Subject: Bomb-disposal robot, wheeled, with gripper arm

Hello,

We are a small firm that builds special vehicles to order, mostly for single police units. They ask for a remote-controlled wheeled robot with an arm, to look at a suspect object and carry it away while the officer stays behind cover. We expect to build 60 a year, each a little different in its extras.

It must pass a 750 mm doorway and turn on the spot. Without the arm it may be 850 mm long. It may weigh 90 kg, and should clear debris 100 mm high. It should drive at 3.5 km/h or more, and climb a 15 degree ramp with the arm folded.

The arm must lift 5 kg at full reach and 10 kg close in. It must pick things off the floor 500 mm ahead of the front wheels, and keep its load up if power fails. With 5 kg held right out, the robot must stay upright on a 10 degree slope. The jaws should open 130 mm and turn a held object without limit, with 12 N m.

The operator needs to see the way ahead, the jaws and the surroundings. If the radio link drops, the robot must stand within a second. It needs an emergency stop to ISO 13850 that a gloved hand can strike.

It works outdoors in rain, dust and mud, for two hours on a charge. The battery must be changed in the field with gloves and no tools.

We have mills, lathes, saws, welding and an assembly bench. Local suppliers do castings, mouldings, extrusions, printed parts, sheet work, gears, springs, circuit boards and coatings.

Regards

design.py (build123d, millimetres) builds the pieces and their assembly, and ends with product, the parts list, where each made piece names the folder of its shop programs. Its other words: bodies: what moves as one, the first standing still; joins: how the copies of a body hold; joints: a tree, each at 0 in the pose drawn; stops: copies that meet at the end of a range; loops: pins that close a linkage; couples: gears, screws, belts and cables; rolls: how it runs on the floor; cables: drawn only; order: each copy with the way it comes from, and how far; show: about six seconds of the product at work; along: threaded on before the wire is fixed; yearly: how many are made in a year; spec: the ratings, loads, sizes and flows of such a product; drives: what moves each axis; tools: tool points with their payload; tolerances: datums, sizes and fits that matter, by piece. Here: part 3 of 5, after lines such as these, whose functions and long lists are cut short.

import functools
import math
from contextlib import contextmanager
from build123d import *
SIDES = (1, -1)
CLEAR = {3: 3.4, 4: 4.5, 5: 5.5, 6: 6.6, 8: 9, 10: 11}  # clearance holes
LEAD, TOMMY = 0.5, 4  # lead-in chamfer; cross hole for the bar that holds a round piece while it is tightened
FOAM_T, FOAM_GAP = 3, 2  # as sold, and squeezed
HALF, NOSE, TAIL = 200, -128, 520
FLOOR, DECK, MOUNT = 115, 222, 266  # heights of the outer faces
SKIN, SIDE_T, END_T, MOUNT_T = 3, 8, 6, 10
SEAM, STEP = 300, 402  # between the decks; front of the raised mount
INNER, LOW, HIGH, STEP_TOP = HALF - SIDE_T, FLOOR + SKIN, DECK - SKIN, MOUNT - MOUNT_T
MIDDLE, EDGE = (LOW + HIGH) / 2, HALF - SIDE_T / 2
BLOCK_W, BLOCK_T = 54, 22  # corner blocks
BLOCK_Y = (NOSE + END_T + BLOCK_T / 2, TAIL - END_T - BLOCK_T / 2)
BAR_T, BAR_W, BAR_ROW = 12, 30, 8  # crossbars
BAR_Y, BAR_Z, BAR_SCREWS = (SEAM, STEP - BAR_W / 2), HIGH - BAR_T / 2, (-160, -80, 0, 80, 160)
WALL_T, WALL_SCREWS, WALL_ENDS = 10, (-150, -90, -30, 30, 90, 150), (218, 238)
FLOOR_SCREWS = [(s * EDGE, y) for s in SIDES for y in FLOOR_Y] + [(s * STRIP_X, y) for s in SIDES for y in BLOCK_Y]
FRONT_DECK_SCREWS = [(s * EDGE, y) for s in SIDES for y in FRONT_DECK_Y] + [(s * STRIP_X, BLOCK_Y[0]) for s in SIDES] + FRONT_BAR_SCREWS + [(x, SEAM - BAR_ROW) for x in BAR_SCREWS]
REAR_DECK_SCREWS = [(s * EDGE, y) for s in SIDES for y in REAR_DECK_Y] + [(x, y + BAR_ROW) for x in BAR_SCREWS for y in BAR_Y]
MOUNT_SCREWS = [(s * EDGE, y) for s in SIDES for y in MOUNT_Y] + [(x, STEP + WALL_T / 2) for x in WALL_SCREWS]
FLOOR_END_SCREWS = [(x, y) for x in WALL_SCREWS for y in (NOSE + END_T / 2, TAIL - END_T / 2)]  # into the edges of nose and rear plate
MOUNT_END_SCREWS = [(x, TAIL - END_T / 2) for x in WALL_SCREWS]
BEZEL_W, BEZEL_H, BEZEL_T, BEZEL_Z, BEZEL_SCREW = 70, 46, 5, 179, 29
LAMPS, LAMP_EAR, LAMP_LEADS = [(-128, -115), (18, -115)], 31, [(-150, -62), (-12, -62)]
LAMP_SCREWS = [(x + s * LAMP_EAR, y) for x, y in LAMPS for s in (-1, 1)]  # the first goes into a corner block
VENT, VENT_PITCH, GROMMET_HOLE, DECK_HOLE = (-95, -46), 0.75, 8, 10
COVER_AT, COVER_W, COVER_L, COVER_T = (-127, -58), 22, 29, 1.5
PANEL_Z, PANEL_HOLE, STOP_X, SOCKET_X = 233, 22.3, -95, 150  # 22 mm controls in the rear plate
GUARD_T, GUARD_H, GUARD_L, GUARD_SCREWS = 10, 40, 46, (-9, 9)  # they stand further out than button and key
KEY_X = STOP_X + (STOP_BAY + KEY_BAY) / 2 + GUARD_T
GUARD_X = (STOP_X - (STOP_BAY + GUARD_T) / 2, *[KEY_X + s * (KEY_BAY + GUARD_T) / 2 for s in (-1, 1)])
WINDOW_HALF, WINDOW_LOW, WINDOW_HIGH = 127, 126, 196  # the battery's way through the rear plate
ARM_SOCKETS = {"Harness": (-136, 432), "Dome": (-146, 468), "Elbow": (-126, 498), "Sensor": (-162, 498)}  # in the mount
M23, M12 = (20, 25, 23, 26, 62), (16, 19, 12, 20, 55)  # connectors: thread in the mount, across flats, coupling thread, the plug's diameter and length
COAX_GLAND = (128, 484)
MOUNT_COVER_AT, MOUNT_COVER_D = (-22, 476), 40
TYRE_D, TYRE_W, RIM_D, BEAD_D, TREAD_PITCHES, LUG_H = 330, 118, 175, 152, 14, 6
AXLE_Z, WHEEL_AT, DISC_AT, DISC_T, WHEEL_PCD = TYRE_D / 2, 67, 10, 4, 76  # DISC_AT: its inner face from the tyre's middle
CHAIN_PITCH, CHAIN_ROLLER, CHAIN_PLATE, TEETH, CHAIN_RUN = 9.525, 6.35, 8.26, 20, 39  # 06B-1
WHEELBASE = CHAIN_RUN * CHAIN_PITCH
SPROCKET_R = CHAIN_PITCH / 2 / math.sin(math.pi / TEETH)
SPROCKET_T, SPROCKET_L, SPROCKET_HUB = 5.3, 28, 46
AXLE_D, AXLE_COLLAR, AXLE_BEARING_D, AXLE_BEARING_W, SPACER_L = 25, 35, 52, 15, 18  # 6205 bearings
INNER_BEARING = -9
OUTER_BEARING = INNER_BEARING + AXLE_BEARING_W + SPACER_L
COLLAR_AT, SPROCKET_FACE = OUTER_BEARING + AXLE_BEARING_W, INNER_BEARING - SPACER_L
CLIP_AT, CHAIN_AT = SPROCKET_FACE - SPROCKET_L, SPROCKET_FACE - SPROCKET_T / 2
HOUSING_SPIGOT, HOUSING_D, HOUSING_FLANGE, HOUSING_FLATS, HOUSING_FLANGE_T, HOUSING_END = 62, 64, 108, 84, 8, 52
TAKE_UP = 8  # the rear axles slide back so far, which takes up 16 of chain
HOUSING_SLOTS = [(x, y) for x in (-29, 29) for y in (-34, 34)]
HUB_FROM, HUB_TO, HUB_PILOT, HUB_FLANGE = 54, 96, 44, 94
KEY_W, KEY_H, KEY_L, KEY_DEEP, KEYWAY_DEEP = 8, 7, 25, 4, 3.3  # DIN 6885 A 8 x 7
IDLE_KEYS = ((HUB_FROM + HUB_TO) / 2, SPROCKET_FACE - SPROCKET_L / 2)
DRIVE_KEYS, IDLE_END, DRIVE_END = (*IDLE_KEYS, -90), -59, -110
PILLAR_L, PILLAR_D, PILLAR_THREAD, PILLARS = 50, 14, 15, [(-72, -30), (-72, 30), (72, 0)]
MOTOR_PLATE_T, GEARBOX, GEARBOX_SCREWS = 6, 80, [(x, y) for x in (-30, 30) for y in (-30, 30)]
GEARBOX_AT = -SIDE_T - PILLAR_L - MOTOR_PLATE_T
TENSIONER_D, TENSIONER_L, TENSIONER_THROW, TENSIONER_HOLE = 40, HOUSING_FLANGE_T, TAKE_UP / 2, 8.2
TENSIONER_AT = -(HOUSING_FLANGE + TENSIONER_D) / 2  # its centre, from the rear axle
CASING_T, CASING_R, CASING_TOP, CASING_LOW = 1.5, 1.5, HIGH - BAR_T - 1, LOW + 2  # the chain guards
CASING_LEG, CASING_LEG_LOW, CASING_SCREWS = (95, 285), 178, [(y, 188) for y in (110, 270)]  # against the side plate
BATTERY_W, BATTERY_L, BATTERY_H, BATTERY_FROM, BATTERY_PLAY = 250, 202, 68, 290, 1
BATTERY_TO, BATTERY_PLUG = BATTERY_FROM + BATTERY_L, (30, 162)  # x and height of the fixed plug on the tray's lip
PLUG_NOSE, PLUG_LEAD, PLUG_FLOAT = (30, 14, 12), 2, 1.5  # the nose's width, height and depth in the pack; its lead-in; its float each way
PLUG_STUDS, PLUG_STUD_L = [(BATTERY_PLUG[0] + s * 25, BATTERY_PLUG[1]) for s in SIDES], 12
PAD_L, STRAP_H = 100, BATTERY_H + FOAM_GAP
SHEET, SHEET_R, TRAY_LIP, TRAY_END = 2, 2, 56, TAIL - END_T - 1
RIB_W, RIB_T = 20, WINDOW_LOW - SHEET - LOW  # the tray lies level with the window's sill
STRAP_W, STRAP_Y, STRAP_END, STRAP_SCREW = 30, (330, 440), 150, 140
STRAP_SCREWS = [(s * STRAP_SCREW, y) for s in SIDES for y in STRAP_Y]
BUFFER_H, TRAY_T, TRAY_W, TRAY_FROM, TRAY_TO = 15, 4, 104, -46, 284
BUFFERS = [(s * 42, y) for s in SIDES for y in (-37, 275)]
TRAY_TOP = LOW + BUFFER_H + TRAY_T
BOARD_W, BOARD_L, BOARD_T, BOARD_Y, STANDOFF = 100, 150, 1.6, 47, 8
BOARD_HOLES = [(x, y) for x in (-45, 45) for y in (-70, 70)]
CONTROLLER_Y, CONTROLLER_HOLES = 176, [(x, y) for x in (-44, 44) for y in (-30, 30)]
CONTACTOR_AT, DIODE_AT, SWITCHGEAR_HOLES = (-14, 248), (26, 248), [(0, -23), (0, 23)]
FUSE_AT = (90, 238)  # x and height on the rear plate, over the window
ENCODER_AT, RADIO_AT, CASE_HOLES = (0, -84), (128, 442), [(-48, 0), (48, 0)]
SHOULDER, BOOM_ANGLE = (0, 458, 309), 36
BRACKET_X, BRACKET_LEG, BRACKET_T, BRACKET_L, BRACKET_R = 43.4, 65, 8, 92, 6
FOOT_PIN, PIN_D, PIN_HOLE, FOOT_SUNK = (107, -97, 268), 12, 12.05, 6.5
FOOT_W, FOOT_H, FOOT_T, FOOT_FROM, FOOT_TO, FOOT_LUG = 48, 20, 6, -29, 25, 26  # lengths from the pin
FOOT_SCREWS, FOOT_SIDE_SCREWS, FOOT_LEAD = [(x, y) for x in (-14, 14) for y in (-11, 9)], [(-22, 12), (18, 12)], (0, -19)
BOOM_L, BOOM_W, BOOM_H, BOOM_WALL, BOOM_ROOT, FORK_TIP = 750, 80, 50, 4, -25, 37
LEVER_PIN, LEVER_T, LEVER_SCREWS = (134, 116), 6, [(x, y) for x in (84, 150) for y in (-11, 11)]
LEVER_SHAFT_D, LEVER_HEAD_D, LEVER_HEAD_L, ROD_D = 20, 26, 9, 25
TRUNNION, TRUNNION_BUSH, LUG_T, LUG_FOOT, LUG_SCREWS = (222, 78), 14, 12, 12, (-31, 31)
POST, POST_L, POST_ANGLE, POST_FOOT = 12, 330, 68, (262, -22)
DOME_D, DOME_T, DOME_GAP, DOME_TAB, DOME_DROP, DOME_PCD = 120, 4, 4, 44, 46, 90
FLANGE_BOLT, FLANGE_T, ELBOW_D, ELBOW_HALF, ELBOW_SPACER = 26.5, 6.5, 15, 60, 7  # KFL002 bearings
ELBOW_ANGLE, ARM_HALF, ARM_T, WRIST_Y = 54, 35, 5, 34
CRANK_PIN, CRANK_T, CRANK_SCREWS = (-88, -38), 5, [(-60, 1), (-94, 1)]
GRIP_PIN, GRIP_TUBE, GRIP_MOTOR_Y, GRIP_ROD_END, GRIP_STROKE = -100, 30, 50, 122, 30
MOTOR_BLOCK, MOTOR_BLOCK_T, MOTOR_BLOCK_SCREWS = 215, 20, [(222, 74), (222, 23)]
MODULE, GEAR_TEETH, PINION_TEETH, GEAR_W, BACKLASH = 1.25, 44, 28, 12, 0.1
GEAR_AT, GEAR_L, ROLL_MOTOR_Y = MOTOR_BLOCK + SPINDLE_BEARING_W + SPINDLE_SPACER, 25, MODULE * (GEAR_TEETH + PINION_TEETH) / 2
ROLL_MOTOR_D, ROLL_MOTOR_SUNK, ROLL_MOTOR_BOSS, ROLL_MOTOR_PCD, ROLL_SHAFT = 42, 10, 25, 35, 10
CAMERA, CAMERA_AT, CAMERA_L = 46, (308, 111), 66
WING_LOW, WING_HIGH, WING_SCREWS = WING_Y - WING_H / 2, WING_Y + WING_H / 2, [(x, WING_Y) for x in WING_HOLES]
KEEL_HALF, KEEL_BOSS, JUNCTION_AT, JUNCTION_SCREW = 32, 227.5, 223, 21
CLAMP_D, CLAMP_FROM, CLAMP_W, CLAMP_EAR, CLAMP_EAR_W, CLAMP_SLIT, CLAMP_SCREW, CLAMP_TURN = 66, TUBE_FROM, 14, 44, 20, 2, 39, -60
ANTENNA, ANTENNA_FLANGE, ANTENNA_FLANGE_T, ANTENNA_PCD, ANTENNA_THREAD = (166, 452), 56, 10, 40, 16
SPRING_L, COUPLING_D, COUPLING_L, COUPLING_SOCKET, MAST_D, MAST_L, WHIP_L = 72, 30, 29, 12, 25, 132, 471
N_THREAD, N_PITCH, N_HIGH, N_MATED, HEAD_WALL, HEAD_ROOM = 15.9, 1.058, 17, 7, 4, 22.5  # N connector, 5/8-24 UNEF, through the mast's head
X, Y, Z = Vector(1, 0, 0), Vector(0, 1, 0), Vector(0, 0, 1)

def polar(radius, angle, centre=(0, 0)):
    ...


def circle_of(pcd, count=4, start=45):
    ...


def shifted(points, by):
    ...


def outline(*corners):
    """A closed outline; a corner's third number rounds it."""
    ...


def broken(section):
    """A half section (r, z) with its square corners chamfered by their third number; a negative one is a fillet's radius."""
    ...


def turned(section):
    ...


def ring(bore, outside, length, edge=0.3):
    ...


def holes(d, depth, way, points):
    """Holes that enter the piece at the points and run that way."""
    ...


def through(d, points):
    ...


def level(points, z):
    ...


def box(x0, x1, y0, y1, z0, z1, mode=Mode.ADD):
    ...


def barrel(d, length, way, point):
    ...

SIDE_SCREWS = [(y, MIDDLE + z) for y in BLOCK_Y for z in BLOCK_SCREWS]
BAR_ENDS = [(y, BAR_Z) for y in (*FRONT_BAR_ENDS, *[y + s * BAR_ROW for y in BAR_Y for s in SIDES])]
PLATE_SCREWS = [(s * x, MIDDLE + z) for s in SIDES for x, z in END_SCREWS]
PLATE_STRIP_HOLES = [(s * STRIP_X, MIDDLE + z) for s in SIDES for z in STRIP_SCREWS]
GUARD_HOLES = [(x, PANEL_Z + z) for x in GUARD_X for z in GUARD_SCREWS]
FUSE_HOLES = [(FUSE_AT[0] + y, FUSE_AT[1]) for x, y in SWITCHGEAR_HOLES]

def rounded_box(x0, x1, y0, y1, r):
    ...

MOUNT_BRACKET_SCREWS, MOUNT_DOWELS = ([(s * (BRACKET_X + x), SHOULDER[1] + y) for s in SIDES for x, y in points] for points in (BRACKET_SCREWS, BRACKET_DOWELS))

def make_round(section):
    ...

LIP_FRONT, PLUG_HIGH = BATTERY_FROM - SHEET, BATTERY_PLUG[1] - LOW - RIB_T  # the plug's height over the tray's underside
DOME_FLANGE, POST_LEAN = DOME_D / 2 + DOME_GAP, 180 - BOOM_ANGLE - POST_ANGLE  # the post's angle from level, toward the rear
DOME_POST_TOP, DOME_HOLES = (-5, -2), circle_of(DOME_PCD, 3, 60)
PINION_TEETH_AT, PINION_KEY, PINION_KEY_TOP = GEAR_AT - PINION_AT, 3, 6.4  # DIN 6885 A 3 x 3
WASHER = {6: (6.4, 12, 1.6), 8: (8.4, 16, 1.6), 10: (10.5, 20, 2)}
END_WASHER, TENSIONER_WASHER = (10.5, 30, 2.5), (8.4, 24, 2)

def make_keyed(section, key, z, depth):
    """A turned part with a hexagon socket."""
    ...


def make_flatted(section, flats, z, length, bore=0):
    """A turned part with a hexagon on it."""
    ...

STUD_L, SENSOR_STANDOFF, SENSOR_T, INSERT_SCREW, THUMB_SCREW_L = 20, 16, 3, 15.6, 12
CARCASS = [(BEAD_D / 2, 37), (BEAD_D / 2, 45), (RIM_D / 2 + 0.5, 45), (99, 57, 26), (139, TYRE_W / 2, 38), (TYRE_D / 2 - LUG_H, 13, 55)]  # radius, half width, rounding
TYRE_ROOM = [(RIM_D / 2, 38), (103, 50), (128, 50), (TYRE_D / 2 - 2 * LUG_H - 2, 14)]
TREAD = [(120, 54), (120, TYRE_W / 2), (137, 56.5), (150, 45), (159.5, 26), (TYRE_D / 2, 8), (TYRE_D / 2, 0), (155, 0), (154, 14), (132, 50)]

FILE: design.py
LUGS = [(0, [(3, -4), (16, -4), (19, -9), (33, -9), (33, -14), (41, -14), (41, 2), (25, 2), (21, 7), (10, 7), (10, 12), (3, 12)]),  # share of a pitch; across, along
        (0.5, [(3, -5), (18, -5), (18, 10), (11, 10), (11, 4), (3, 4)]), (0.5, [(26, -8), (42, -8), (42, 8), (35, 8), (35, 2), (26, 2)]),
        (0.25, [(46, -4), (62, -2.5), (62, 2.5), (46, 4)]), (0.75, [(46, -4), (62, -2.5), (62, 2.5), (46, 4)])]
RIM = [(60, 25, 3), (67, 27, 2), (67, 36, 3), (74, 38, 2), (74, 47, 4), (85, 47, 1.5), (85.5, 50), (RIM_D / 2, 50), (RIM_D / 2, 45, 3),
       (BEAD_D / 2, 45), (BEAD_D / 2, 36.5), (69, 34.5), (69, 25.5), (62, 23.5)]
SIDEWALL_RING, CENTRE_RIB = (104, 56), 2.4  # radius and half width; the rib's width and height
VALVE_AT, VALVE_TURN, TREAD_TURN = (67, 31), 12, 90  # radius and height in the rim's well


def both_halves(half):
    return half + [(c[0], -c[1], *c[2:]) for c in half[::-1] if c[1]]


def make_tyre():
    """13 x 5.00-6, snow tread; the two halves of the tread are alike, and half a pitch apart."""
    envelope, lugs = make_round(TREAD), []
    for share, corners in LUGS:
        with BuildPart() as lug:
            extrude(Plane((100, 0, 0), x_dir=Z, z_dir=X) * outline(*corners), 80, X)
            add(envelope, rotation=(0, 0, 180), mode=Mode.INTERSECT)
        lugs += [Rot(0, 0, 360 * (k + share + flip / 360) / TREAD_PITCHES + TREAD_TURN) * Rot(flip, 0, 0) * lug.part for k in range(TREAD_PITCHES) for flip in (0, 180)]
    with BuildPart() as tyre:
        revolve(Plane.XZ * outline(*both_halves(CARCASS), *both_halves(TYRE_ROOM)[::-1]), Axis.Z)
        with BuildSketch(Plane.XZ):
            with Locations(*[(SIDEWALL_RING[0], s * SIDEWALL_RING[1]) for s in SIDES]):
                Circle(1.5)
            with Locations((TYRE_D / 2 - LUG_H, 0)):
                Rectangle(2 * CENTRE_RIB, CENTRE_RIB)
        revolve(axis=Axis.Z)
        add(lugs)
    return tyre.part


def make_rim():
    hole, face = HUB_PILOT / 2 + 0.2, DISC_AT + DISC_T
    with BuildPart() as rim:
        revolve(Plane.XZ * outline((hole, face), (RIM[0][0], face, 5), *both_halves(RIM), (RIM[0][0], DISC_AT, 5), (hole, DISC_AT)), Axis.Z)
        through(CLEAR[8], circle_of(WHEEL_PCD, 8))
        holes(5, 6, Vector(polar(1, VALVE_TURN)), [(*polar(VALVE_AT[0] - 2, VALVE_TURN), VALVE_AT[1])])
    return rim.part


def make_valve():
    foot, out = Vector(VALVE_AT[0], 0, VALVE_AT[1]), Vector(-1, 0, 1.6).normalized()
    with BuildPart() as valve:
        barrel(9, 3, X, foot + X * 2.05)
        barrel(5, 4, -X, foot + X * 3)
        barrel(8, 9, -X, foot - X * 0.15)
        with Locations(foot - X * 9):
            Sphere(4.2)
        barrel(6.5, 16, out, foot - X * 9)
        barrel(8, 9, out, foot - X * 9 + out * 14)
    return valve.part


def make_sprocket():
    """Its teeth are centred on z = 0, and the hub points along +z."""
    seat_r, p, tip, side = 0.505 * CHAIN_ROLLER, SPROCKET_R, SPROCKET_R + 1.7, SPROCKET_T / 2
    end = polar(seat_r, 112, (p, 0))
    with BuildSketch() as gap:
        with BuildLine():
            ThreePointArc(end, (p - seat_r, 0), (end[0], -end[1]))
            Polyline((end[0], -end[1]), (tip + 1, -end[1] - 1.9), (tip + 1, end[1] + 1.9), end)
        make_face()
    with BuildPart() as sprocket:
        revolve(turned([(AXLE_D / 2 + 0.01, -side), (tip - 4.8, -side), (tip, 1.2 - side), (tip, side - 1.2), (tip - 4.8, side), (SPROCKET_HUB / 2, side),
                        (SPROCKET_HUB / 2, SPROCKET_L - side, LEAD), (AXLE_D / 2 + 0.01, SPROCKET_L - side)]), Axis.Z)
        with BuildSketch(Plane.XY.offset(-side)):
            with PolarLocations(0, TEETH):
                add(gap.sketch)
        extrude(amount=SPROCKET_T, mode=Mode.SUBTRACT)
        box(0, AXLE_D / 2 + KEYWAY_DEEP, -KEY_W / 2, KEY_W / 2, -side, SPROCKET_L, Mode.SUBTRACT)
        holes(6, SPROCKET_HUB, X, [(0, 0, SPROCKET_L / 2)])
    return sprocket.part


def make_chain():
    """A closed loop round sprockets at x = 0 and x = WHEELBASE."""
    half = [Vector(k * CHAIN_PITCH, SPROCKET_R) for k in range(CHAIN_RUN)] + [Vector(polar(SPROCKET_R, 90 - 360 * k / TEETH, (WHEELBASE, 0))) for k in range(TEETH // 2)]
    pins = half + [Vector(WHEELBASE, 0) - p for p in half]
    links = [Location((p + q) / 2, (0, 0, math.degrees(math.atan2(q.Y - p.Y, q.X - p.X)))) for p, q in zip(pins, pins[1:] + pins[:1])]
    with BuildPart() as chain:
        for z, thick, share in ((2.86, 1.4, links[::2]), (4.26, 1.05, links[1::2])):
            with BuildSketch(Plane.XY.offset(z), Plane.XY.offset(-z - thick)):
                with Locations(*share):
                    SlotCenterToCenter(CHAIN_PITCH, CHAIN_PLATE - (z > 3) * 0.4)
            extrude(amount=thick)
        with Locations(*pins):
            Cylinder(CHAIN_ROLLER / 2, 2 * 2.86)
    return chain.part


MOTOR_SLEEVE, MOTOR_END = 36, 283


def make_drive_motor():
    """Its mounting face lies on z = 0, the hollow output on the z axis; gear head, motor, brake and encoder follow along x."""
    half = GEARBOX / 2
    with BuildPart() as motor:
        with BuildSketch():
            RectangleRounded(GEARBOX, GEARBOX, 4)
        extrude(amount=-GEARBOX)
        for d, start, end in ((72, half, 120), (76, 120, 236), (70, 236, 268), (52, 268, MOTOR_END)):
            barrel(d, end - start, X, (start, 0, -half))
        through(MOTOR_SLEEVE + 0.1, [(0, 0)])
        holes(64, 12.2, -Z, [(0, 0, -19.9)])
        holes(6, 14, -Z, [(*p, 0) for p in GEARBOX_SCREWS])
    return motor.part


def make_drive_output():
    with BuildPart() as sleeve:
        revolve(turned([(AXLE_D / 2 + 0.01, -GEARBOX), (MOTOR_SLEEVE / 2, -GEARBOX), (MOTOR_SLEEVE / 2, -32), (31, -32), (31, -20), (MOTOR_SLEEVE / 2, -20), (MOTOR_SLEEVE / 2, 2), (AXLE_D / 2 + 0.01, 2, LEAD)]), Axis.Z)
        box(0, AXLE_D / 2 + KEYWAY_DEEP, -KEY_W / 2, KEY_W / 2, -GEARBOX, 2, Mode.SUBTRACT)
    return sleeve.part


# ---------------------------------------------------------------- bought electrics

def make_case(width, length, high, fixings, hole, ear=2):
    """A closed unit on z = 0, with an ear round each fixing."""
    with BuildPart() as case:
        with BuildSketch():
            RectangleRounded(width, length, 2)
        extrude(amount=high)
        chamfer(case.edges().group_by(Axis.Z)[-1], 1)
        xs, ys = zip(*fixings)
        with BuildSketch():
            RectangleRounded(2 * max(xs) + 3 * hole, 2 * max(ys) + 3 * hole, 2)
        extrude(amount=ear)
        through(hole, fixings)
    return case.part


PLUG_W, PLUG_H, PLUG_L, PLUG_FLANGE, PLUG_FLANGE_T, HANDLE_W, HANDLE_T = 36, 24, 18, 62, 3, 110, 8


def plug_nose(play, mode):
    (x, z), (wide, high, deep) = BATTERY_PLUG, PLUG_NOSE
    box(x - wide / 2 - play, x + wide / 2 + play, LIP_FRONT, BATTERY_FROM + deep + play, z - high / 2 - play, z + high / 2 + play, mode)


def make_battery():
    """In the robot's coordinates; its handle faces the hatch, and its socket the tray's lip."""
    half, t = HANDLE_W / 2, HANDLE_T
    bow = outline((-half, BATTERY_TO), (-half, TAIL, 12), (half, TAIL, 12), (half, BATTERY_TO), (half - t, BATTERY_TO), (half - t, TAIL - t, 4), (t - half, TAIL - t, 4), (t - half, BATTERY_TO))
    with BuildPart() as pack:
        box(-BATTERY_W / 2, BATTERY_W / 2, BATTERY_FROM, BATTERY_TO, WINDOW_LOW, WINDOW_LOW + BATTERY_H)
        fillet(pack.edges(), 4)
        extrude(Pos(0, 0, WINDOW_LOW + BATTERY_H / 2) * bow, t, both=True)
        plug_nose(0.2, Mode.SUBTRACT)
    return pack.part


def make_battery_plug():
    """It stays in the hull with its leads; the nose floats in the flange, and finds the battery's socket by its lead-in."""
    x, z = BATTERY_PLUG
    with BuildPart() as plug:
        for wide, long in ((PLUG_W, PLUG_L), (PLUG_FLANGE, PLUG_FLANGE_T)):
            extrude(Plane.XZ.offset(-LIP_FRONT) * rounded_box(x - wide / 2, x + wide / 2, z - PLUG_H / 2, z + PLUG_H / 2, 3), long, -Y)
        plug_nose(0, Mode.ADD)
        chamfer(plug.faces().sort_by(Axis.Y)[-1].edges(), PLUG_LEAD)
        holes(CLEAR[4], PLUG_FLANGE_T, -Y, [(stud_x, LIP_FRONT, z) for stud_x, z in PLUG_STUDS])
    return plug.part


def make_battery_pad():
    """As sold; its adhesive side lies on z = 0."""
    with BuildPart() as pad:
        box(-PAD_L / 2, PAD_L / 2, -STRAP_W / 2, STRAP_W / 2, -FOAM_T, 0)
    return pad.part


CONTROLLER, SWITCHGEAR, DIODE, CASE = (78, 70, 26), (28, 34, 34), (20, 34, 16), (84, 50, 22)


def make_drive_controller():
    body = make_case(*CONTROLLER, CONTROLLER_HOLES, CLEAR[4])
    with BuildPart() as controller:
        add(body)
        for k in range(-3, 4):
            box(9 * k - 2.5, 9 * k + 2.5, -22, 22, CONTROLLER[2] - 8, CONTROLLER[2], Mode.SUBTRACT)
    return controller.part


def make_switchgear():
    return make_case(*SWITCHGEAR, SWITCHGEAR_HOLES, CLEAR[4])


def make_bypass_diode():
    return make_case(*DIODE, SWITCHGEAR_HOLES, CLEAR[4])


def make_module():
    return make_case(*CASE, CASE_HOLES, CLEAR[3])


LAMP, LAMP_RECESS = (52, 18, 13), (46, 0.8, 9.6)
LAMP_LENSES, LENS_Z = (-15, 0, 15), 7


def make_lamp():
    body = make_case(*LAMP, [(s * LAMP_EAR, 0) for s in SIDES], CLEAR[3])
    with BuildPart() as lamp:
        add(body)
        with Locations((0, (LAMP_RECESS[1] - LAMP[1]) / 2, LENS_Z)):
            Box(*LAMP_RECESS, mode=Mode.SUBTRACT)
        holes(9, 2, Y, [(x, -LAMP[1] / 2, LENS_Z) for x in LAMP_LENSES])
    return lamp.part


def make_lamp_lens():
    return make_round([(0, 0), (4.5, 0), (4.5, 1), (3, 1.8), (0, 2)])

def make_vent():
    return make_flatted([(0, -5), (3, -5), (3, 0), (4.5, 0), (4.5, 5, 1), (0, 5)], 10, 0, 3)


NOSE_CAMERA, LENS_D = (66, 36, 24), 20


def make_nose_camera():
    """Its face lies on z = 0, and it looks along +z."""
    with BuildPart() as camera:
        with BuildSketch():
            RectangleRounded(*NOSE_CAMERA[:2], 2)
        extrude(amount=-NOSE_CAMERA[2])
        barrel(LENS_D, END_T + BEZEL_T - 1, Z, (0, 0, 0))
        holes(14, 2, -Z, [(0, 0, END_T + BEZEL_T - 1)])
        holes(3, 7, -Z, [(s * BEZEL_SCREW, 0, 0) for s in SIDES])
    return camera.part


def make_lens(d):
    return make_round([(0, 0), (d / 2, 0), (d / 2, 0.8), (d / 4, 1.6), (0, 1.8)])


def make_arm_camera():
    """In the forearm's coordinates."""
    x, y = CAMERA_AT
    with BuildPart() as camera:
        with BuildSketch(Plane.YZ.offset(x)):
            with Locations((y, 0)):
                RectangleRounded(CAMERA, CAMERA, 3)
        extrude(amount=CAMERA_L)
        chamfer(camera.faces().sort_by(Axis.X)[-1].edges(), 1)
        holes(26, 5, -X, [(x + CAMERA_L, y, 0)])
        holes(28, 1.1, X, [(x + CAMERA_L - 5, y, 0)])
        for s in SIDES:
            holes(3, 6, -Z * s, [(*p, s * CAMERA / 2) for p in WING_SCREWS])
            box(x + CAMERA_L - 13, x + CAMERA_L - 10, y - 8, y + 6, s * (CAMERA / 2 - 1.5), s * CAMERA, Mode.SUBTRACT)
    return camera.part


PANEL_NUT, PANEL_BODY = 6, 16  # height of the ring nut, and length of the thread behind the panel's face


def make_stop_button():
    return make_round([(0, -PANEL_BODY), (11, -PANEL_BODY), (11, 0), (14.75, 0), (14.75, 11, 1), (9, 11), (9, 20), (20, 20), (20, 31), (15, 37), (0, 39)])


def make_key_switch():
    body = make_round([(0, -PANEL_BODY), (11, -PANEL_BODY), (11, 0), (15, 0), (15, 9, 2), (9.5, 9), (9.5, 14, 1), (0, 14)])
    with BuildPart() as switch:
        add(body)
        extrude(Plane.YZ * outline((-4, 13), (4, 13), (4, 20), (11, 23, 3), (11, 42, 6), (-11, 42, 6), (-11, 23, 3), (-4, 20)), 1.2, both=True)
    return switch.part


def make_panel_nut():
    return make_round(ring(22, 29, PANEL_NUT, LEAD))


def make_contact_block():
    with BuildPart() as block:
        box(-14, 14, -19, 19, -47, 3 - PANEL_BODY)
        holes(22, 3, -Z, [(0, 0, 3 - PANEL_BODY)])
    return block.part


def make_charging_socket():
    return make_flatted([(0, -14), (8, -14), (8, 0), (9, 0), (9, 13, 1), (6.5, 13), (6.5, 5), (0, 5)], 19, 0, 3)


SOCKET_HEX, SOCKET_NOSE, SOCKET_TAIL = 4, 13, 19
PLUG_BEND, PLUG_TAIL = 22, 22  # of the angled plug


def make_socket(size):
    """A panel connector; its hexagon seats on z = 0."""
    mount, flats, coupling = size[:3]
    tail = [(0, -SOCKET_TAIL), (mount / 2 - 2, -SOCKET_TAIL), (mount / 2 - 2, -MOUNT_T), (mount / 2, -MOUNT_T), (mount / 2, 1)]
    return make_flatted([*tail, (coupling / 2, 2), (coupling / 2, SOCKET_NOSE, LEAD), (0, SOCKET_NOSE)], flats, 0, SOCKET_HEX)


def coupling_nut(coupling, d):
    """The half section of a plug's nut, from its axis outward."""
    return [(0, SOCKET_NOSE + 2), (coupling / 2, SOCKET_NOSE + 2), (coupling / 2, SOCKET_HEX), (d / 2, SOCKET_HEX, LEAD), (d / 2, SOCKET_NOSE + 3, LEAD), (d / 2 - 1.5, SOCKET_NOSE + 3)]


def make_plug(size):
    coupling, d, length = size[2:]
    r, top = d / 2, SOCKET_HEX + length
    return make_round([*coupling_nut(coupling, d), (r - 1.5, SOCKET_NOSE + 5), (r, SOCKET_NOSE + 7), (r, top - 14, 1), (r - 3, top - 14), (r - 3, top, 1.5), (0, top)])


def make_actuator_socket():
    return make_flatted([(0, 0), (M12[2] / 2, 0), (M12[2] / 2, SOCKET_NOSE, LEAD), (0, SOCKET_NOSE)], 24, 0, SOCKET_HEX)


def make_angled_plug():
    """Its lead leaves along -y."""
    coupling, d = M12[2:4]
    with BuildPart() as plug:
        revolve(turned([*coupling_nut(coupling, d), (d / 2 - 1.5, PLUG_BEND + 7, 3), (0, PLUG_BEND + 7)]), Axis.Z)
        barrel(13, PLUG_TAIL, -Y, (0, 0, PLUG_BEND))
    return plug.part


def make_angle_sensor():
    """Its plate lies on z = 0."""
    with BuildPart() as sensor:
        with BuildSketch():
            SlotCenterToCenter(2 * FLANGE_BOLT, 14)
            Circle(15)
        extrude(amount=SENSOR_T)
        barrel(28, 11, Z, (0, 0, 0))
        through(CLEAR[6], [(s * FLANGE_BOLT, 0) for s in SIDES])
    return sensor.part


HOME_AT, HOME_L, HOME_NUT = CLAMP_FROM - 1, 36, 4  # its face is set 1 from the clamp's ear


def make_home_sensor():
    return make_round([(0, -HOME_L), (4, -HOME_L), (4, 0, 0.4), (0, 0)])


def make_home_sensor_nut():
    return make_flatted([(0, 0), (6, 0), (6, HOME_NUT), (0, HOME_NUT)], 13, 0, HOME_NUT, 8)


JUNCTION = (30, 28, 14)


def make_junction_block():
    return make_case(*JUNCTION, [(s * JUNCTION_SCREW, 0) for s in SIDES], CLEAR[3])


# ---------------------------------------------------------------- bought actuators: x runs along the rod, y toward the motor

def turn_to(point, angle):
    return polar(math.hypot(*point), angle + math.degrees(math.atan2(point[1], point[0])))


LEVER_FROM_FOOT = (SHOULDER[1] - FOOT_PIN[1] - turn_to(LEVER_PIN, BOOM_ANGLE)[0], SHOULDER[2] - FOOT_PIN[2] + turn_to(LEVER_PIN, BOOM_ANGLE)[1])
CRANK_FROM_TRUNNION = (BOOM_L - TRUNNION[0] + turn_to(CRANK_PIN, -ELBOW_ANGLE)[0], turn_to(CRANK_PIN, -ELBOW_ANGLE)[1] - TRUNNION[1])
LIFT_L, FOLD_L = math.hypot(*LEVER_FROM_FOOT), math.hypot(*CRANK_FROM_TRUNNION)
LIFT_BOX, LIFT_HALF, LIFT_MOTOR_Y, LIFT_TUBE_TO, LIFT_ROD_L, LIFT_SOCKET = (22, 124), 38, 79, 430, 385, (100, -12)
LIFT_TUBE, LIFT_SEAMS, LIFT_RIBS, LIFT_FLAT = 52, (70, 98), (-35, 0, 35), (135, 200)
FOLD_BOX, FOLD_HALF, FOLD_MOTOR_Y, FOLD_MOTOR_TO, FOLD_TUBE_TO, FOLD_CAP, FOLD_ROD_L = (-60, 30), 22, 75, 158, 366, 30, 390
FOLD_SEAM, FOLD_COLLAR_TO, FOLD_SCREWS = -35, 56, [polar(24, a, (FOLD_MOTOR_Y, 0)) for a in (-15, 165)]
FOLD_RIB, FOLD_RIB_TURN = (55, 140), 220  # along the motor's can
SEAM_W, SEAM_DEEP = 1, 0.6
GRIP_BOX, GRIP_COLLAR_TO, GRIP_CAN_TO, GRIP_TUBE_TO, GRIP_ROD_D = (-88, -60), -15, 45, 112, 16


def twin_round(low_r, high_r, apart, waist=None):
    """A gear case's section round two parallel axes, on the YZ plane; it keeps the lower width up to the waist."""
    side = [(0, low_r), *([(waist, low_r)] if waist else []), (apart - 0.4 * high_r * bool(waist), high_r), *([(apart, high_r)] if waist else [])]
    with BuildSketch() as sketch:
        Polygon(*side, *[(a, -b) for a, b in side[::-1]], align=None)
        Circle(low_r)
        with Locations((apart, 0)):
            Circle(high_r)
    return Plane.YZ * sketch.sketch


def seam(at, low_r, high_r, *rest):
    """The joint line round a gear case."""
    extrude(Pos(at) * twin_round(low_r, high_r, *rest), SEAM_W, X, mode=Mode.SUBTRACT)
    extrude(Pos(at) * twin_round(low_r - SEAM_DEEP, high_r - SEAM_DEEP, *rest), SEAM_W, X)


def make_shoulder_actuator():
    (rear, front), section = LIFT_BOX, (LIFT_HALF, LIFT_HALF, LIFT_MOTOR_Y - 4)
    with BuildPart() as case:
        extrude(Pos(rear, 4, 0) * twin_round(*section), front - rear, X)
        chamfer(case.faces().filter_by(Axis.X).edges(), 1.5)
        barrel(72, 250 - front, X, (front, LIFT_MOTOR_Y, 0))
        barrel(LIFT_TUBE, LIFT_TUBE_TO - front, X, (front, 0, 0))
        fillet([f.outer_wire().edge() for f in case.faces().filter_by(Axis.X).sort_by(Axis.X)[-2:]], 3)
        for x in LIFT_SEAMS:
            seam((x, 4, 0), *section)
        barrel(64, 2.5, -X, (rear, 0, 0))
        barrel(44, 5, -X, (rear, 0, 0))
        with Locations(*[Pos(rear, *polar(40, turn)) * Rot(turn, 0, 0) for turn in LIFT_RIBS]):
            Box(4, 20, 3)
        extrude(outline((rear, -13), (rear, 13), (-13, 13, 12.5), (-13, -13, 12.5)), FOOT_LUG / 2, both=True)
        through(PIN_D + 0.1, [(0, 0)])
        holes(ROD_D + 0.1, LIFT_TUBE_TO - 50, -X, [(LIFT_TUBE_TO, 0, 0)])
        for s in SIDES:
            out = Vector(0, *polar(1, s * 45))
            with BuildSketch(Plane(X * sum(LIFT_FLAT) / 2 + out * (LIFT_TUBE / 2 - 1.5), x_dir=X, z_dir=out)):
                SlotOverall(LIFT_FLAT[1] - LIFT_FLAT[0], 12)
            extrude(amount=2, mode=Mode.SUBTRACT)
    return case.part


def make_actuator_rod(length, pin):
    """Its eye is at the origin."""
    with BuildPart() as rod:
        revolve(outline(*broken([(-length, 0), (-length, ROD_D / 2), (14, ROD_D / 2, 1.5), (14, 0)])), Axis.X)
        through(pin + 0.1, [(0, 0)])
    return rod.part


def make_elbow_actuator():
    rear, front = FOLD_BOX
    with BuildPart() as case:
        extrude(Pos(rear, 0, 0) * twin_round(FOLD_HALF, 31, FOLD_MOTOR_Y, 30), front - rear, X)
        extrude(Pos(front - 6, 0, 0) * twin_round(FOLD_HALF, 32.5, FOLD_MOTOR_Y, 30), 6, X)
        barrel(60, FOLD_MOTOR_TO - front, X, (front, FOLD_MOTOR_Y, 0))
        barrel(4, FOLD_RIB[1] - FOLD_RIB[0], X, (FOLD_RIB[0], *polar(29, FOLD_RIB_TURN, (FOLD_MOTOR_Y, 0))))
        barrel(42, FOLD_TUBE_TO - FOLD_CAP - front, X, (front, 0, 0))
        seam((FOLD_SEAM, 0, 0), FOLD_HALF, 31, FOLD_MOTOR_Y, 30)
        barrel(46, FOLD_COLLAR_TO - front, X, (front, 0, 0))
        for x in (front + 4, front + 12, FOLD_COLLAR_TO - 6):
            barrel(50, 6, X, (x, 0, 0))
        extrude(outline((front + 12, 0), (FOLD_COLLAR_TO, 0), (FOLD_COLLAR_TO, 36, 4), (front + 12, 36, 4)), 6, both=True)
        barrel(10, 9, -X, (rear, FOLD_MOTOR_Y + 6, 0))
        holes(ROD_D + 0.1, FOLD_TUBE_TO - 20, -X, [(FOLD_TUBE_TO, 0, 0)])
        for s in SIDES:
            holes(10, 17, -Z * s, [(0, 0, s * FOLD_HALF)])
    return case.part


def make_tube_cap():
    with BuildPart() as cap:
        revolve(outline(*broken([(FOLD_TUBE_TO - FOLD_CAP, ROD_D / 2 + 0.05), (FOLD_TUBE_TO - FOLD_CAP, 22), (FOLD_TUBE_TO - 10, 22, 1), (FOLD_TUBE_TO - 10, 19), (FOLD_TUBE_TO, 19, 2), (FOLD_TUBE_TO, ROD_D / 2 + 0.05)])), Axis.X)
    return cap.part


def make_motor_cap():
    with BuildPart() as cap:
        barrel(60, 5, X, (FOLD_MOTOR_TO, FOLD_MOTOR_Y, 0))
        barrel(24, 10, X, (FOLD_MOTOR_TO, FOLD_MOTOR_Y, 0))
        fillet(cap.faces().sort_by(Axis.X)[-1].edges(), 2)
        holes(6, 3, -X, [(FOLD_MOTOR_TO + 5, *p) for p in FOLD_SCREWS])
    return cap.part


def make_motor_screw():
    """The head of a tie bolt in the motor's cap."""
    return make_keyed([(0, 0), (3, 0), (3, 4.5, 0.4), (0, 4.5)], 3, 4.5, 2)


def make_grip_actuator():
    """About the wrist axis, measured from the elbow."""
    rear, front = GRIP_BOX
    with BuildPart() as case:
        extrude(Pos(rear, 0, 0) * twin_round(20, 22, GRIP_MOTOR_Y), front - rear, X)
        fillet(case.faces().sort_by(Axis.X)[0].edges(), 4)
        barrel(42, GRIP_COLLAR_TO - front, X, (front, GRIP_MOTOR_Y, 0))
        barrel(GRIP_TUBE, GRIP_TUBE_TO - front, X, (front, 0, 0))
        extrude(outline((rear, -10), (rear, 10), (GRIP_PIN - 10, 10, 9.5), (GRIP_PIN - 10, -10, 9.5)), 10, both=True)
        through(PIN_D + 0.05, [(GRIP_PIN, 0)])
        holes(GRIP_ROD_D + 0.1, 110, -X, [(GRIP_TUBE_TO, 0, 0)])
    return case.part


def make_grip_motor():
    with BuildPart() as can:
        barrel(39, GRIP_CAN_TO - GRIP_COLLAR_TO, X, (GRIP_COLLAR_TO, GRIP_MOTOR_Y, 0))
        fillet(can.faces().sort_by(Axis.X)[-1].edges(), 3)
    return can.part


def make_grip_rod():
    return make_round([(0, 10), (GRIP_ROD_D / 2, 10), (GRIP_ROD_D / 2, GRIP_ROD_END, LEAD), (5, GRIP_ROD_END), (5, GRIP_ROD_END + 15, 1), (0, GRIP_ROD_END + 15)])


ROLL_MOTOR_L, ROLL_MOTOR_FACE = 150, MOTOR_BLOCK + ROLL_MOTOR_SUNK
ROLL_SHAFT_L = GEAR_AT + GEAR_W - ROLL_MOTOR_FACE
CARRIER_D, CARRIER_FROM, CARRIER_TO = 24, -20, -14  # the gear head's last planet carrier


def make_roll_motor():
    """Its face lies on z = 0: gear head, motor, brake and encoder."""
    r = ROLL_MOTOR_D / 2
    with BuildPart() as motor:
        revolve(turned([(0, -ROLL_MOTOR_L), (r - 3, -ROLL_MOTOR_L, 1), (r - 3, -118), (r - 1, -118), (r - 1, -62), (r, -62), (r, 0, LEAD), (ROLL_MOTOR_BOSS / 2, 0), (ROLL_MOTOR_BOSS / 2, 3, 0.3),
                        (ROLL_SHAFT / 2 + 0.03, 3), (ROLL_SHAFT / 2 + 0.03, CARRIER_TO + 0.1), (CARRIER_D / 2 + 0.1, CARRIER_TO + 0.1), (CARRIER_D / 2 + 0.1, CARRIER_FROM - 0.1), (0, CARRIER_FROM - 0.1)]), Axis.Z)
        holes(4, 9, -Z, [(*p, 0) for p in circle_of(ROLL_MOTOR_PCD)])
    return motor.part


def make_roll_shaft():
    """It is one piece with the carrier, which keeps it in the gear head."""
    with BuildPart() as shaft:
        revolve(turned([(0, CARRIER_FROM), (CARRIER_D / 2, CARRIER_FROM), (CARRIER_D / 2, CARRIER_TO), (ROLL_SHAFT / 2, CARRIER_TO), (ROLL_SHAFT / 2, ROLL_SHAFT_L, LEAD), (0, ROLL_SHAFT_L)]), Axis.Z)
        box(0, PINION_KEY_TOP - 0.2, -PINION_KEY / 2, PINION_KEY / 2, ROLL_SHAFT_L - 19, ROLL_SHAFT_L - 1)
    return shaft.part


def make_flange_bearing():
    """KFL002; its foot lies on z = 0."""
    with BuildPart() as housing:
        with BuildSketch():
            with BuildLine():
                for centre, r in (((-FLANGE_BOLT, 0), 7), ((0, 0), 21), ((FLANGE_BOLT, 0), 7)):
                    CenterArc(centre, r, 0, 360)
            make_hull()
        extrude(amount=FLANGE_T)
        barrel(38, 13, Z, (0, 0, 0))
        fillet(housing.faces().sort_by(Axis.Z)[-1].edges(), 2)
        through(22.1, [(0, 0)])
        holes(31, 1.5, -Z, [(0, 0, 13)])
        through(7, [(s * FLANGE_BOLT, 0) for s in SIDES])
    return housing.part


def make_flange_insert():
    with BuildPart() as insert:
        revolve(turned([(ELBOW_D / 2, 2), (11, 2), (11, 19, LEAD), (ELBOW_D / 2, 19)]), Axis.Z)
        holes(4, 12, X, [(0, 0, INSERT_SCREW)])
    return insert.part


# ---------------------------------------------------------------- bought dome camera and antenna

DRUM_H, DRUM_TAPER, BUBBLE_D, BUBBLE_AT, BALL_D = 47, 15, 76, -68, 58
DRUM_SEAMS, DRUM_SCREWS = (-10, -43), [(Vector(*polar(DOME_D / 2, a), -5), Vector(polar(1, a))) for a in (60, 180, 300)]  # place, and way out


def nicks(r, heights):
    """Corners of a half section that draw a seam at each height, in the order given."""
    way = math.copysign(SEAM_DEEP, heights[-1] - heights[0])
    return [p for z in heights for p in ((r, z - way), (r - SEAM_DEEP, z), (r, z + way))]


def make_dome_drum():
    """Its top lies on z = 0."""
    r, low = DOME_D / 2, -DRUM_H - DRUM_TAPER
    with BuildPart() as drum:
        revolve(turned([(0, 0), (r, 0, 1), *nicks(r, DRUM_SEAMS), (r, -DRUM_H), (r - 5, -DRUM_H - 9), (r - 14, low), (BUBBLE_D / 2 - 2, low), (BUBBLE_D / 2 - 2, -24), (0, -24)]), Axis.Z)
        holes(4, 9, -Z, [(*p, 0) for p in DOME_HOLES])
        for place, out in DRUM_SCREWS:
            holes(3, 6, -out, [place])
    return drum.part


def make_dome_bubble():
    top, r = -DRUM_H - DRUM_TAPER, BUBBLE_D / 2
    with BuildPart() as bubble:
        for radius, mode in ((r, Mode.ADD), (r - 2, Mode.SUBTRACT)):
            with BuildSketch(Plane.XZ):
                with BuildLine():
                    Polyline((0, BUBBLE_AT - radius), (0, top), (radius, top), (radius, BUBBLE_AT))
                    RadiusArc((radius, BUBBLE_AT), (0, BUBBLE_AT - radius), radius)
                make_face()
            revolve(axis=Axis.Z, mode=mode)
    return bubble.part


def make_pan_yoke():
    r = BUBBLE_D / 2 - 2.05
    with BuildPart() as yoke:
        barrel(2 * r, 8, -Z, (0, 0, -24.05))
        for s in SIDES:
            box(s * 25.1, s * 31, -9, 9, -32, BUBBLE_AT - 8)
        holes(8.1, 2 * r, X, [(-r, 0, BUBBLE_AT)])
    return yoke.part


def make_camera_ball():
    """About its centre; it looks along -y."""
    with BuildPart() as ball:
        Sphere(BALL_D / 2)
        Box(50, BALL_D, BALL_D, mode=Mode.INTERSECT)
        barrel(8, 62, X, (-31, 0, 0))
        holes(20, 6, Y, [(0, -BALL_D / 2, 0)])
    return ball.part


def make_antenna_spring():
    coils, r, stud = 14, 10.5, ANTENNA_THREAD / 2
    step = SPRING_L / coils
    with BuildPart() as spring:
        with BuildSketch(Plane.XZ):
            with BuildLine():
                for k in range(coils):
                    ThreePointArc((r - 0.5, k * step), (r, (k + 0.5) * step), (r - 0.5, (k + 1) * step))
                Polyline((r - 0.5, SPRING_L), (stud, SPRING_L), (stud, SPRING_L + 15), (0, SPRING_L + 15), (0, 1 - ANTENNA_FLANGE_T), (stud, 1 - ANTENNA_FLANGE_T), (stud, 0), (r - 0.5, 0))
            make_face()
        revolve(axis=Axis.Z)
    return spring.part


WHIP_BASE, N_FLATS, N_NUT, N_TAIL = 103, 19, 3, 30


def make_whip_socket():
    """N bulkhead jack; z = 0 is the top of the mast's head."""
    under = -HEAD_WALL - N_NUT
    return make_flatted([(0, -N_TAIL), (3.2, -N_TAIL), (3.2, -20), (6, -20), (6, under), (N_THREAD / 2, under), (N_THREAD / 2, N_HIGH, LEAD), (0, N_HIGH)], N_FLATS, under, N_NUT)


def make_whip_socket_nut():
    return make_flatted([(0, 0), (9, 0), (9, N_NUT), (0, N_NUT)], N_FLATS, 0, N_NUT, N_THREAD)


def make_whip_base():
    """Its foot is an N plug's coupling nut, with flutes for the fingers."""
    r, low = 11.5, N_HIGH - N_MATED
    with BuildPart() as base:
        revolve(turned([(N_THREAD / 2, low), (9.5, low, LEAD), (9.5, N_HIGH), (r, N_HIGH + 2), *nicks(r, (52, 77)), (r, WHIP_BASE, 1), (0, WHIP_BASE), (0, N_HIGH), (N_THREAD / 2, N_HIGH)]), Axis.Z)
        holes(3, 8, Z, level(circle_of(2 * r + 1, 8), 25))
    return base.part


def make_whip():
    return make_round([(0, WHIP_BASE), (9, WHIP_BASE), (9, WHIP_L, 2), (0, WHIP_L)])


# ---------------------------------------------------------------- where each copy stands, in the order of assembly

# Screws in tapped metal go in with medium thread locker, and the hull's plates, nose camera and axle housings are bedded on
# non-setting sealant; neither is drawn
PLACES, BODIES, JOINS, ORDER = {}, {"hull": []}, [], []
BENCHES = [ORDER]
FASTENERS = {"Cap screw": "ISO4762", "Button screw": "ISO7380", "Hexagon bolt": "ISO4017", "Set screw": "ISO4026", "Tapping screw": "TAPPING", "Lock nut": "ISO10511", "Washer": "ISO7089"}

HULL, FLIP = Location(), Rot(180, 0, 0)
BOOM = Plane(SHOULDER, x_dir=(0, *polar(1, 180 - BOOM_ANGLE)), z_dir=-X).location
FOREARM = BOOM * Pos(BOOM_L, 0) * Rot(0, 0, -ELBOW_ANGLE)
WRIST = FOREARM * Pos(0, WRIST_Y)
ALONG = WRIST * Rot(0, 90, 0)
LIFT = Plane(FOOT_PIN, x_dir=(0, *LEVER_FROM_FOOT), z_dir=X).location
LIFT_PLUG = LIFT * Plane((LIFT_BOX[0], *LIFT_SOCKET), x_dir=Z, z_dir=-X).location
FOLD = BOOM * Pos(TRUNNION) * Rot(0, 0, math.degrees(math.atan2(*CRANK_FROM_TRUNNION[::-1])))
POST_TOP = (BOOM * Pos(polar(POST_L, POST_ANGLE, POST_FOOT))).position
DOME = Pos(-BOOM_W / 2 - POST - DOME_T - DOME_FLANGE, POST_TOP.Y - DOME_POST_TOP[0], POST_TOP.Z - DOME_POST_TOP[1])
AERIAL = Pos(*ANTENNA, MOUNT)
AXLES = {f"{side} {end} wheel": Plane((s * HALF, y, AXLE_Z), x_dir=Y, z_dir=X * s).location for side, s in (("left", 1), ("right", -1)) for end, y in (("front", 0), ("rear", WHEELBASE))}
JAWS = {"upper": WRIST, "lower": WRIST * FLIP}


def at(frame, *point):
    return (frame * Pos(*point)).position


def way(frame, vector):
    return at(frame, *vector) - frame.position


def facing(frame, point, z_dir):
    return frame * Plane(point, z_dir=z_dir).location


def upright(x, y, z, s=1):
    """A plate that stands along the robot, with its z to that side."""
    return Plane((x, y, z), x_dir=Y * s, z_dir=X * s).location


def listed(vector):
    return [round(v, 5) for v in vector]


def lay(name, body, *places):
    """Adds copies of a piece to a body, and gives their names."""
    before = PLACES.setdefault(name, [])
    names = [f"{name}-{len(before) + k + 1}" for k in range(len(places))]
    before += places
    BODIES.setdefault(body, []).extend(names)
    return names


def put(copies, *moves, **words):
    """A step of the order; the moves lead from the place outward."""
    path = {"from": listed(moves[0].normalized()), "travel": round(moves[0].length, 1)} if len(moves) == 1 else {"path": [listed(m) for m in moves]} if moves else {}
    BENCHES[-1].append({"put": copies, **path, **words})
    return copies


def fit(name, body, place, *moves, into=None, by="press"):
    """One copy, put along its own axes; it may be joined to another."""
    copy = put(lay(name, body, place), *[way(place, m) for m in moves])[0]
    if into:
        JOINS.append([copy, into, by])
    return copy


def screws(name, body, frame, points, out, sunk=0):
    """Screws that bear at the points, with their heads toward out."""
    return put(lay(name, body, *[facing(frame, p, out) for p in points]), way(frame, out) * (float(name.split("x")[-1]) + sunk + 2))


def washers_and_screws(name, d, body, frame, points, out):
    put(lay(f"Washer M{d}", body, *[facing(frame, p, out) for p in points]), way(frame, out) * 10)
    screws(name, body, frame, [Vector(p) + out * WASHER[d][2] for p in points], out)


def fitted_screws(length, body, frame, points, out):
    """Their shoulders stop short of the seats' floors, so that their heads clamp."""
    screws(f"Fitted screw 6x{length}", body, frame, [Vector(p) - out * length for p in points], out, 10)


def bearing(name, place, move, housing, shaft):
    """Both rings; housing and shaft are the bodies that carry them."""
    return put(lay(f"{name} outer ring", housing, place) + lay(f"{name} inner ring", shaft, place), way(place, move))


@contextmanager
def group(name, *moves):
    """What is built on the bench first."""
    BENCHES.append([])
    yield
    steps = BENCHES.pop()
    BENCHES[-1].append({"group": name, "steps": steps})
    put([f"@{name}"], *moves)


def build_hull():
    fit("Floor", "hull", Pos(0, 0, FLOOR))
    put(lay("Side plate", "hull", upright(INNER, 0, 0), upright(-HALF, 0, 0)), Z * 150)
    put(lay("Corner block", "hull", *[Pos(0, y, MIDDLE) * Rot(0, turn, 0) for y in BLOCK_Y for turn in (0, 180)]), Z * 150)
    for s in SIDES:
        screws("Button screw M6x20", "hull", HULL, [(s * HALF, *p) for p in SIDE_SCREWS], X * s)
    screws("Button screw M4x12", "hull", HULL, level(FLOOR_SCREWS, FLOOR), -Z)
    for name, face, out, turns in (("Nose plate", NOSE, -1, ((0, 0, 0), (0, 180, 0))), ("Rear plate", TAIL, 1, ((180, 0, 0), (0, 0, 180)))):
        put(lay(name, "hull", Pos(0, face + END_T * (out < 0), 0) * Plane.XZ.location), Y * out * 20)
        screws("Button screw M8x20", "hull", HULL, [(x, face, z) for x, z in PLATE_SCREWS], Y * out)
        put(lay("Corner strip", "hull", *[Pos(0, face, MIDDLE) * Rot(*turn) for turn in turns]), Y * out * 20)
        screws("Cap screw M4x35", "hull", HULL, [(x, face - out * (END_T + BLOCK_T), z) for x, z in PLATE_STRIP_HOLES], -Y * out)
    screws("Button screw M3x10", "hull", HULL, level(FLOOR_END_SCREWS, FLOOR), -Z)
    put(lay("Switch guard", "hull", *[upright(x - GUARD_T / 2, TAIL, PANEL_Z) for x in GUARD_X]), Y * 10)
    screws("Button screw M5x16", "hull", HULL, [(x, TAIL - END_T, z) for x, z in GUARD_HOLES], -Y)


def build_axle(wheel, frame):
    on, driven = lambda z: frame * Pos(0, 0, z), "front" in wheel
    key = lambda z: frame * Plane((AXLE_D / 2 - KEY_DEEP, 0, z), x_dir=Z, z_dir=X).location
    with group(f"{wheel} axle", way(frame, Z * 130)):
        housing = fit("Axle housing", "hull", frame)
        rings = [bearing("Axle bearing", on(INNER_BEARING), Z * 70, "hull", wheel)]
        fit("Axle spacer", wheel, on(INNER_BEARING + AXLE_BEARING_W), Z * 55)
        rings.append(bearing("Axle bearing", on(OUTER_BEARING), Z * 35, "hull", wheel))
        fit("Housing circlip", "hull", on(COLLAR_AT), Z * 20)
        fit("Axle seal", "hull", on(HOUSING_END) * FLIP, -Z * 12, into=housing)
        axle = fit("Drive axle" if driven else "Idle axle", wheel, frame, Z * 170)
        JOINS.extend(join for outer, inner in rings for join in ([outer, housing, "press"], [inner, axle, "press"]))
    washers_and_screws("Cap screw M6x18", 6, "hull", frame, level(shifted(HOUSING_SLOTS, (0 if driven else TAKE_UP / 2, 0)), HOUSING_FLANGE_T), Z)
    fit("Axle spacer", wheel, on(SPROCKET_FACE), -Z * 110)
    fit("Parallel key", wheel, key(IDLE_KEYS[1]), Z * 10)
    fit("Sprocket", wheel, on(CHAIN_AT) * FLIP, Z * 90)
    screws("Set screw M6x8", wheel, frame, [(AXLE_D / 2 - KEY_DEEP + KEY_H + 8, 0, CHAIN_AT - SPROCKET_L / 2)], X)
    fit("Axle circlip", wheel, on(CLIP_AT) * FLIP, Z * 60)
    fit("Parallel key", wheel, key(IDLE_KEYS[0]), Z * 10)
    if driven:
        fit("Parallel key", wheel, key(DRIVE_KEYS[2]), Z * 10)


def build_drive(side):
    wheel = f"{side} front wheel"
    frame, eccentric = AXLES[wheel], AXLES[f"{side} rear wheel"] * Pos(TENSIONER_AT, 0)
    put(lay("Drive chain", "hull", frame * Pos(0, 0, CHAIN_AT)), in_place="wound")
    fit("Chain tensioner", "hull", eccentric, Z * 20)
    fit("Tensioner washer", "hull", eccentric * Pos(TENSIONER_THROW, 0, TENSIONER_L), Z * 10)
    screws("Hexagon bolt M8x20", "hull", eccentric, [(TENSIONER_THROW, 0, TENSIONER_L + TENSIONER_WASHER[2])], Z)
    face = frame * Pos(0, 0, GEARBOX_AT)
    with group(f"{side} drive", way(frame, -Z * 55), Z * 150):
        fit("Motor plate", "hull", face)
        put(lay("Motor pillar", "hull", *[face * Pos(*p, MOTOR_PLATE_T) for p in PILLARS]), way(frame, Z * 10))
        screws("Button screw M6x16", "hull", face, level(PILLARS, 0), -Z)
        put(lay("Drive motor", "hull", face) + lay("Drive motor output", wheel, face), way(frame, -Z * 15))
        screws("Cap screw M6x16", "hull", face, level(GEARBOX_SCREWS, MOTOR_PLATE_T), Z)
    screws("Button screw M6x20", "hull", frame, level(PILLARS, 0), Z)


def build_electrics():
    nose, rear = Pos(0, NOSE, BEZEL_Z) * Plane.XZ.location, lambda x: Plane((x, TAIL, PANEL_Z), x_dir=-X, z_dir=Y).location
    fit("Video encoder", "hull", Pos(*ENCODER_AT, LOW), Z * 150)
    screws("Cap screw M3x5", "hull", HULL, level(shifted(CASE_HOLES, ENCODER_AT), LOW + 2), Z)
    put(lay("Nose camera", "hull", nose * Pos(0, 0, -END_T)) + lay("Nose camera lens", "hull", nose * Pos(0, 0, BEZEL_T - 3)), Y * 15, Z * 100)
    fit("Camera bezel", "hull", nose, Z * 12)
    screws("Button screw M3x16", "hull", nose, [(s * BEZEL_SCREW, 0, BEZEL_T) for s in SIDES], Z)
    put(lay("Rubber mount", "hull", *[Pos(*p, LOW) for p in BUFFERS]), Z * 150)
    screws("Button screw M4x8", "hull", HULL, level(BUFFERS, FLOOR), -Z)
    with group("electronics", Z * 130):
        board, board_z = shifted(BOARD_HOLES, (0, BOARD_Y)), TRAY_TOP + STANDOFF
        fit("Electronics tray", "hull", Pos(0, 0, TRAY_TOP - TRAY_T))
        put(lay("Board standoff", "hull", *[Pos(*p, TRAY_TOP) for p in board]), Z * 10)
        fit("Control board", "hull", Pos(0, BOARD_Y, board_z), Z * 20)
        screws("Cap screw M3x6", "hull", HULL, level(board, board_z + BOARD_T), Z)
        for name, centre, fixings in (("Drive controller", (0, CONTROLLER_Y), CONTROLLER_HOLES), ("Contactor", CONTACTOR_AT, SWITCHGEAR_HOLES), ("Bypass diode", DIODE_AT, SWITCHGEAR_HOLES)):
            fit(name, "hull", Pos(*centre, TRAY_TOP), Z * 40)
            screws("Cap screw M4x6", "hull", HULL, level(shifted(fixings, centre), TRAY_TOP + 2), Z)
    screws("Button screw M4x8", "hull", HULL, level(BUFFERS, TRAY_TOP), Z)
    put(lay("Floor rib", "hull", *[Pos(0, y, LOW) for y in STRAP_Y]), Z * 20)
    with group("battery tray", Z * 1, -Y * 3, Z * 150):
        tray = fit("Battery tray", "hull", Pos(0, 0, LOW + RIB_T))
        for x, z in PLUG_STUDS:
            fit("Plug stud", "hull", facing(HULL, (x, BATTERY_FROM, z), -Y), -Z * 16, into=tray)
        fit("Battery plug", "hull", HULL, -Y * 20)
        put(lay("Lock nut M4", "hull", *[facing(HULL, (x, LIP_FRONT - PLUG_FLANGE_T, z), -Y) for x, z in PLUG_STUDS]), -Y * 20)
    for end, y in zip(("front", "rear"), STRAP_Y):
        with group(f"{end} battery strap", Z * 150):
            strap = fit("Battery strap", "hull", Pos(0, y, WINDOW_LOW))
            fit("Battery pad", "hull", Pos(0, y, WINDOW_LOW + STRAP_H), -Z * 90, into=strap, by="glue")
    screws("Button screw M5x20", "hull", HULL, level(STRAP_SCREWS, FLOOR), -Z)
    put(lay("Lock nut M5", "hull", *[Pos(*p, WINDOW_LOW + SHEET) for p in STRAP_SCREWS]), Z * 15)
    fit("Main fuse", "hull", Plane((FUSE_AT[0], TAIL - END_T, FUSE_AT[1]), x_dir=Z, z_dir=-Y).location, Z * 20)
    screws("Button screw M4x8", "hull", HULL, [(x, TAIL - END_T - 2, z) for x, z in FUSE_HOLES], -Y)
    for name, x in (("Stop button", STOP_X), ("Key switch", KEY_X)):
        fit(name, "hull", rear(x), Z * 20)
        fit(f"{name} nut", "hull", rear(x) * Pos(0, 0, -END_T - PANEL_NUT), -Z * 14)
        fit(f"{name} contacts", "hull", rear(x), -Z * 10)
    fit("Charging socket", "hull", rear(SOCKET_X), Z * 18)


def build_chain_guard(side, s):
    with group(f"{side} chain guard", Z * 150):
        guard = fit(f"{side.capitalize()} chain guard", "hull", HULL)
        for place in CASING_SCREWS:
            fit("Clinch nut", "hull", facing(HULL, (s * (INNER - CASING_T), *place), -X * s), Z * 10, into=guard)
    screws("Button screw M4x12", "hull", HULL, [(s * HALF, *p) for p in CASING_SCREWS], X * s)

def build_mount():
    """It goes on while the hull is still open, so that the leads of its sockets and the radio can be laid and plugged in."""
    fit("Step wall", "hull", Pos(0, STEP + WALL_T / 2, 0), Z * 60)
    for s in SIDES:
        screws("Button screw M5x20", "hull", HULL, [(s * HALF, STEP + WALL_T / 2, z) for z in WALL_ENDS], X * s)
    with group("mount", Z * 40):
        mount = fit("Mount plate", "hull", Pos(0, 0, STEP_TOP))
        for place in MOUNT_DOWELS:
            fit("Bracket dowel", "hull", Pos(*place, MOUNT - BRACKET_T), Z * 12, into=mount)
        fit("Radio", "hull", Pos(*RADIO_AT, STEP_TOP) * FLIP, Z * 10)
        screws("Cap screw M3x8", "hull", HULL, level(shifted(CASE_HOLES, RADIO_AT), STEP_TOP - 2), -Z)
        fit("Gland M12", "hull", Pos(*COAX_GLAND, MOUNT), Z * 12)
        fit("Mount cover", "hull", Pos(*MOUNT_COVER_AT, MOUNT), Z * 10, into=mount, by="glue")
        for name, place in ARM_SOCKETS.items():
            fit(f"{name} socket", "hull", Pos(*place, MOUNT), Z * 25)
    screws("Button screw M4x20", "hull", HULL, level(MOUNT_SCREWS, MOUNT), Z)
    screws("Button screw M3x16", "hull", HULL, level(MOUNT_END_SCREWS, MOUNT), Z)


def build_decks():
    fit("Front crossbar", "hull", Pos(0, 0, HIGH - BAR_T), Z * 30)
    put(lay("Crossbar", "hull", *[Pos(0, y, BAR_Z) for y in BAR_Y]), Z * 60)
    for s in SIDES:
        screws("Button screw M5x20", "hull", HULL, [(s * HALF, *p) for p in BAR_ENDS], X * s)
    with group("front deck", Z * 50):
        deck = fit("Front deck", "hull", Pos(0, 0, HIGH))
        put(lay("Deck grommet", "hull", *[Pos(*p, DECK) for p in LAMP_LEADS]), Z * 10)
        fit("Foot grommet", "hull", Pos(*shifted([FOOT_LEAD], FOOT_PIN)[0], DECK), Z * 10)
        fit("Vent", "hull", Pos(*VENT, DECK), Z * 10)
        fit("Deck cover", "hull", Pos(*COVER_AT, DECK), Z * 10, into=deck, by="glue")
    fit("Rear deck", "hull", Pos(0, 0, HIGH), Z * 50)
    screws("Button screw M4x12", "hull", HULL, level(FRONT_DECK_SCREWS + REAR_DECK_SCREWS, DECK), Z)
    for x, y in LAMPS:
        lamp, *lenses = put(lay("Lamp", "hull", Pos(x, y, DECK)) + lay("Lamp lens", "hull", *[facing(HULL, (x + k, y - LAMP[1] / 2 + 2, DECK + LENS_Z), -Y) for k in LAMP_LENSES]), Z * 20)
        JOINS.extend([lens, lamp, "glue"] for lens in lenses)
    screws("Cap screw M3x10", "hull", HULL, level(LAMP_SCREWS, DECK + 2), Z)
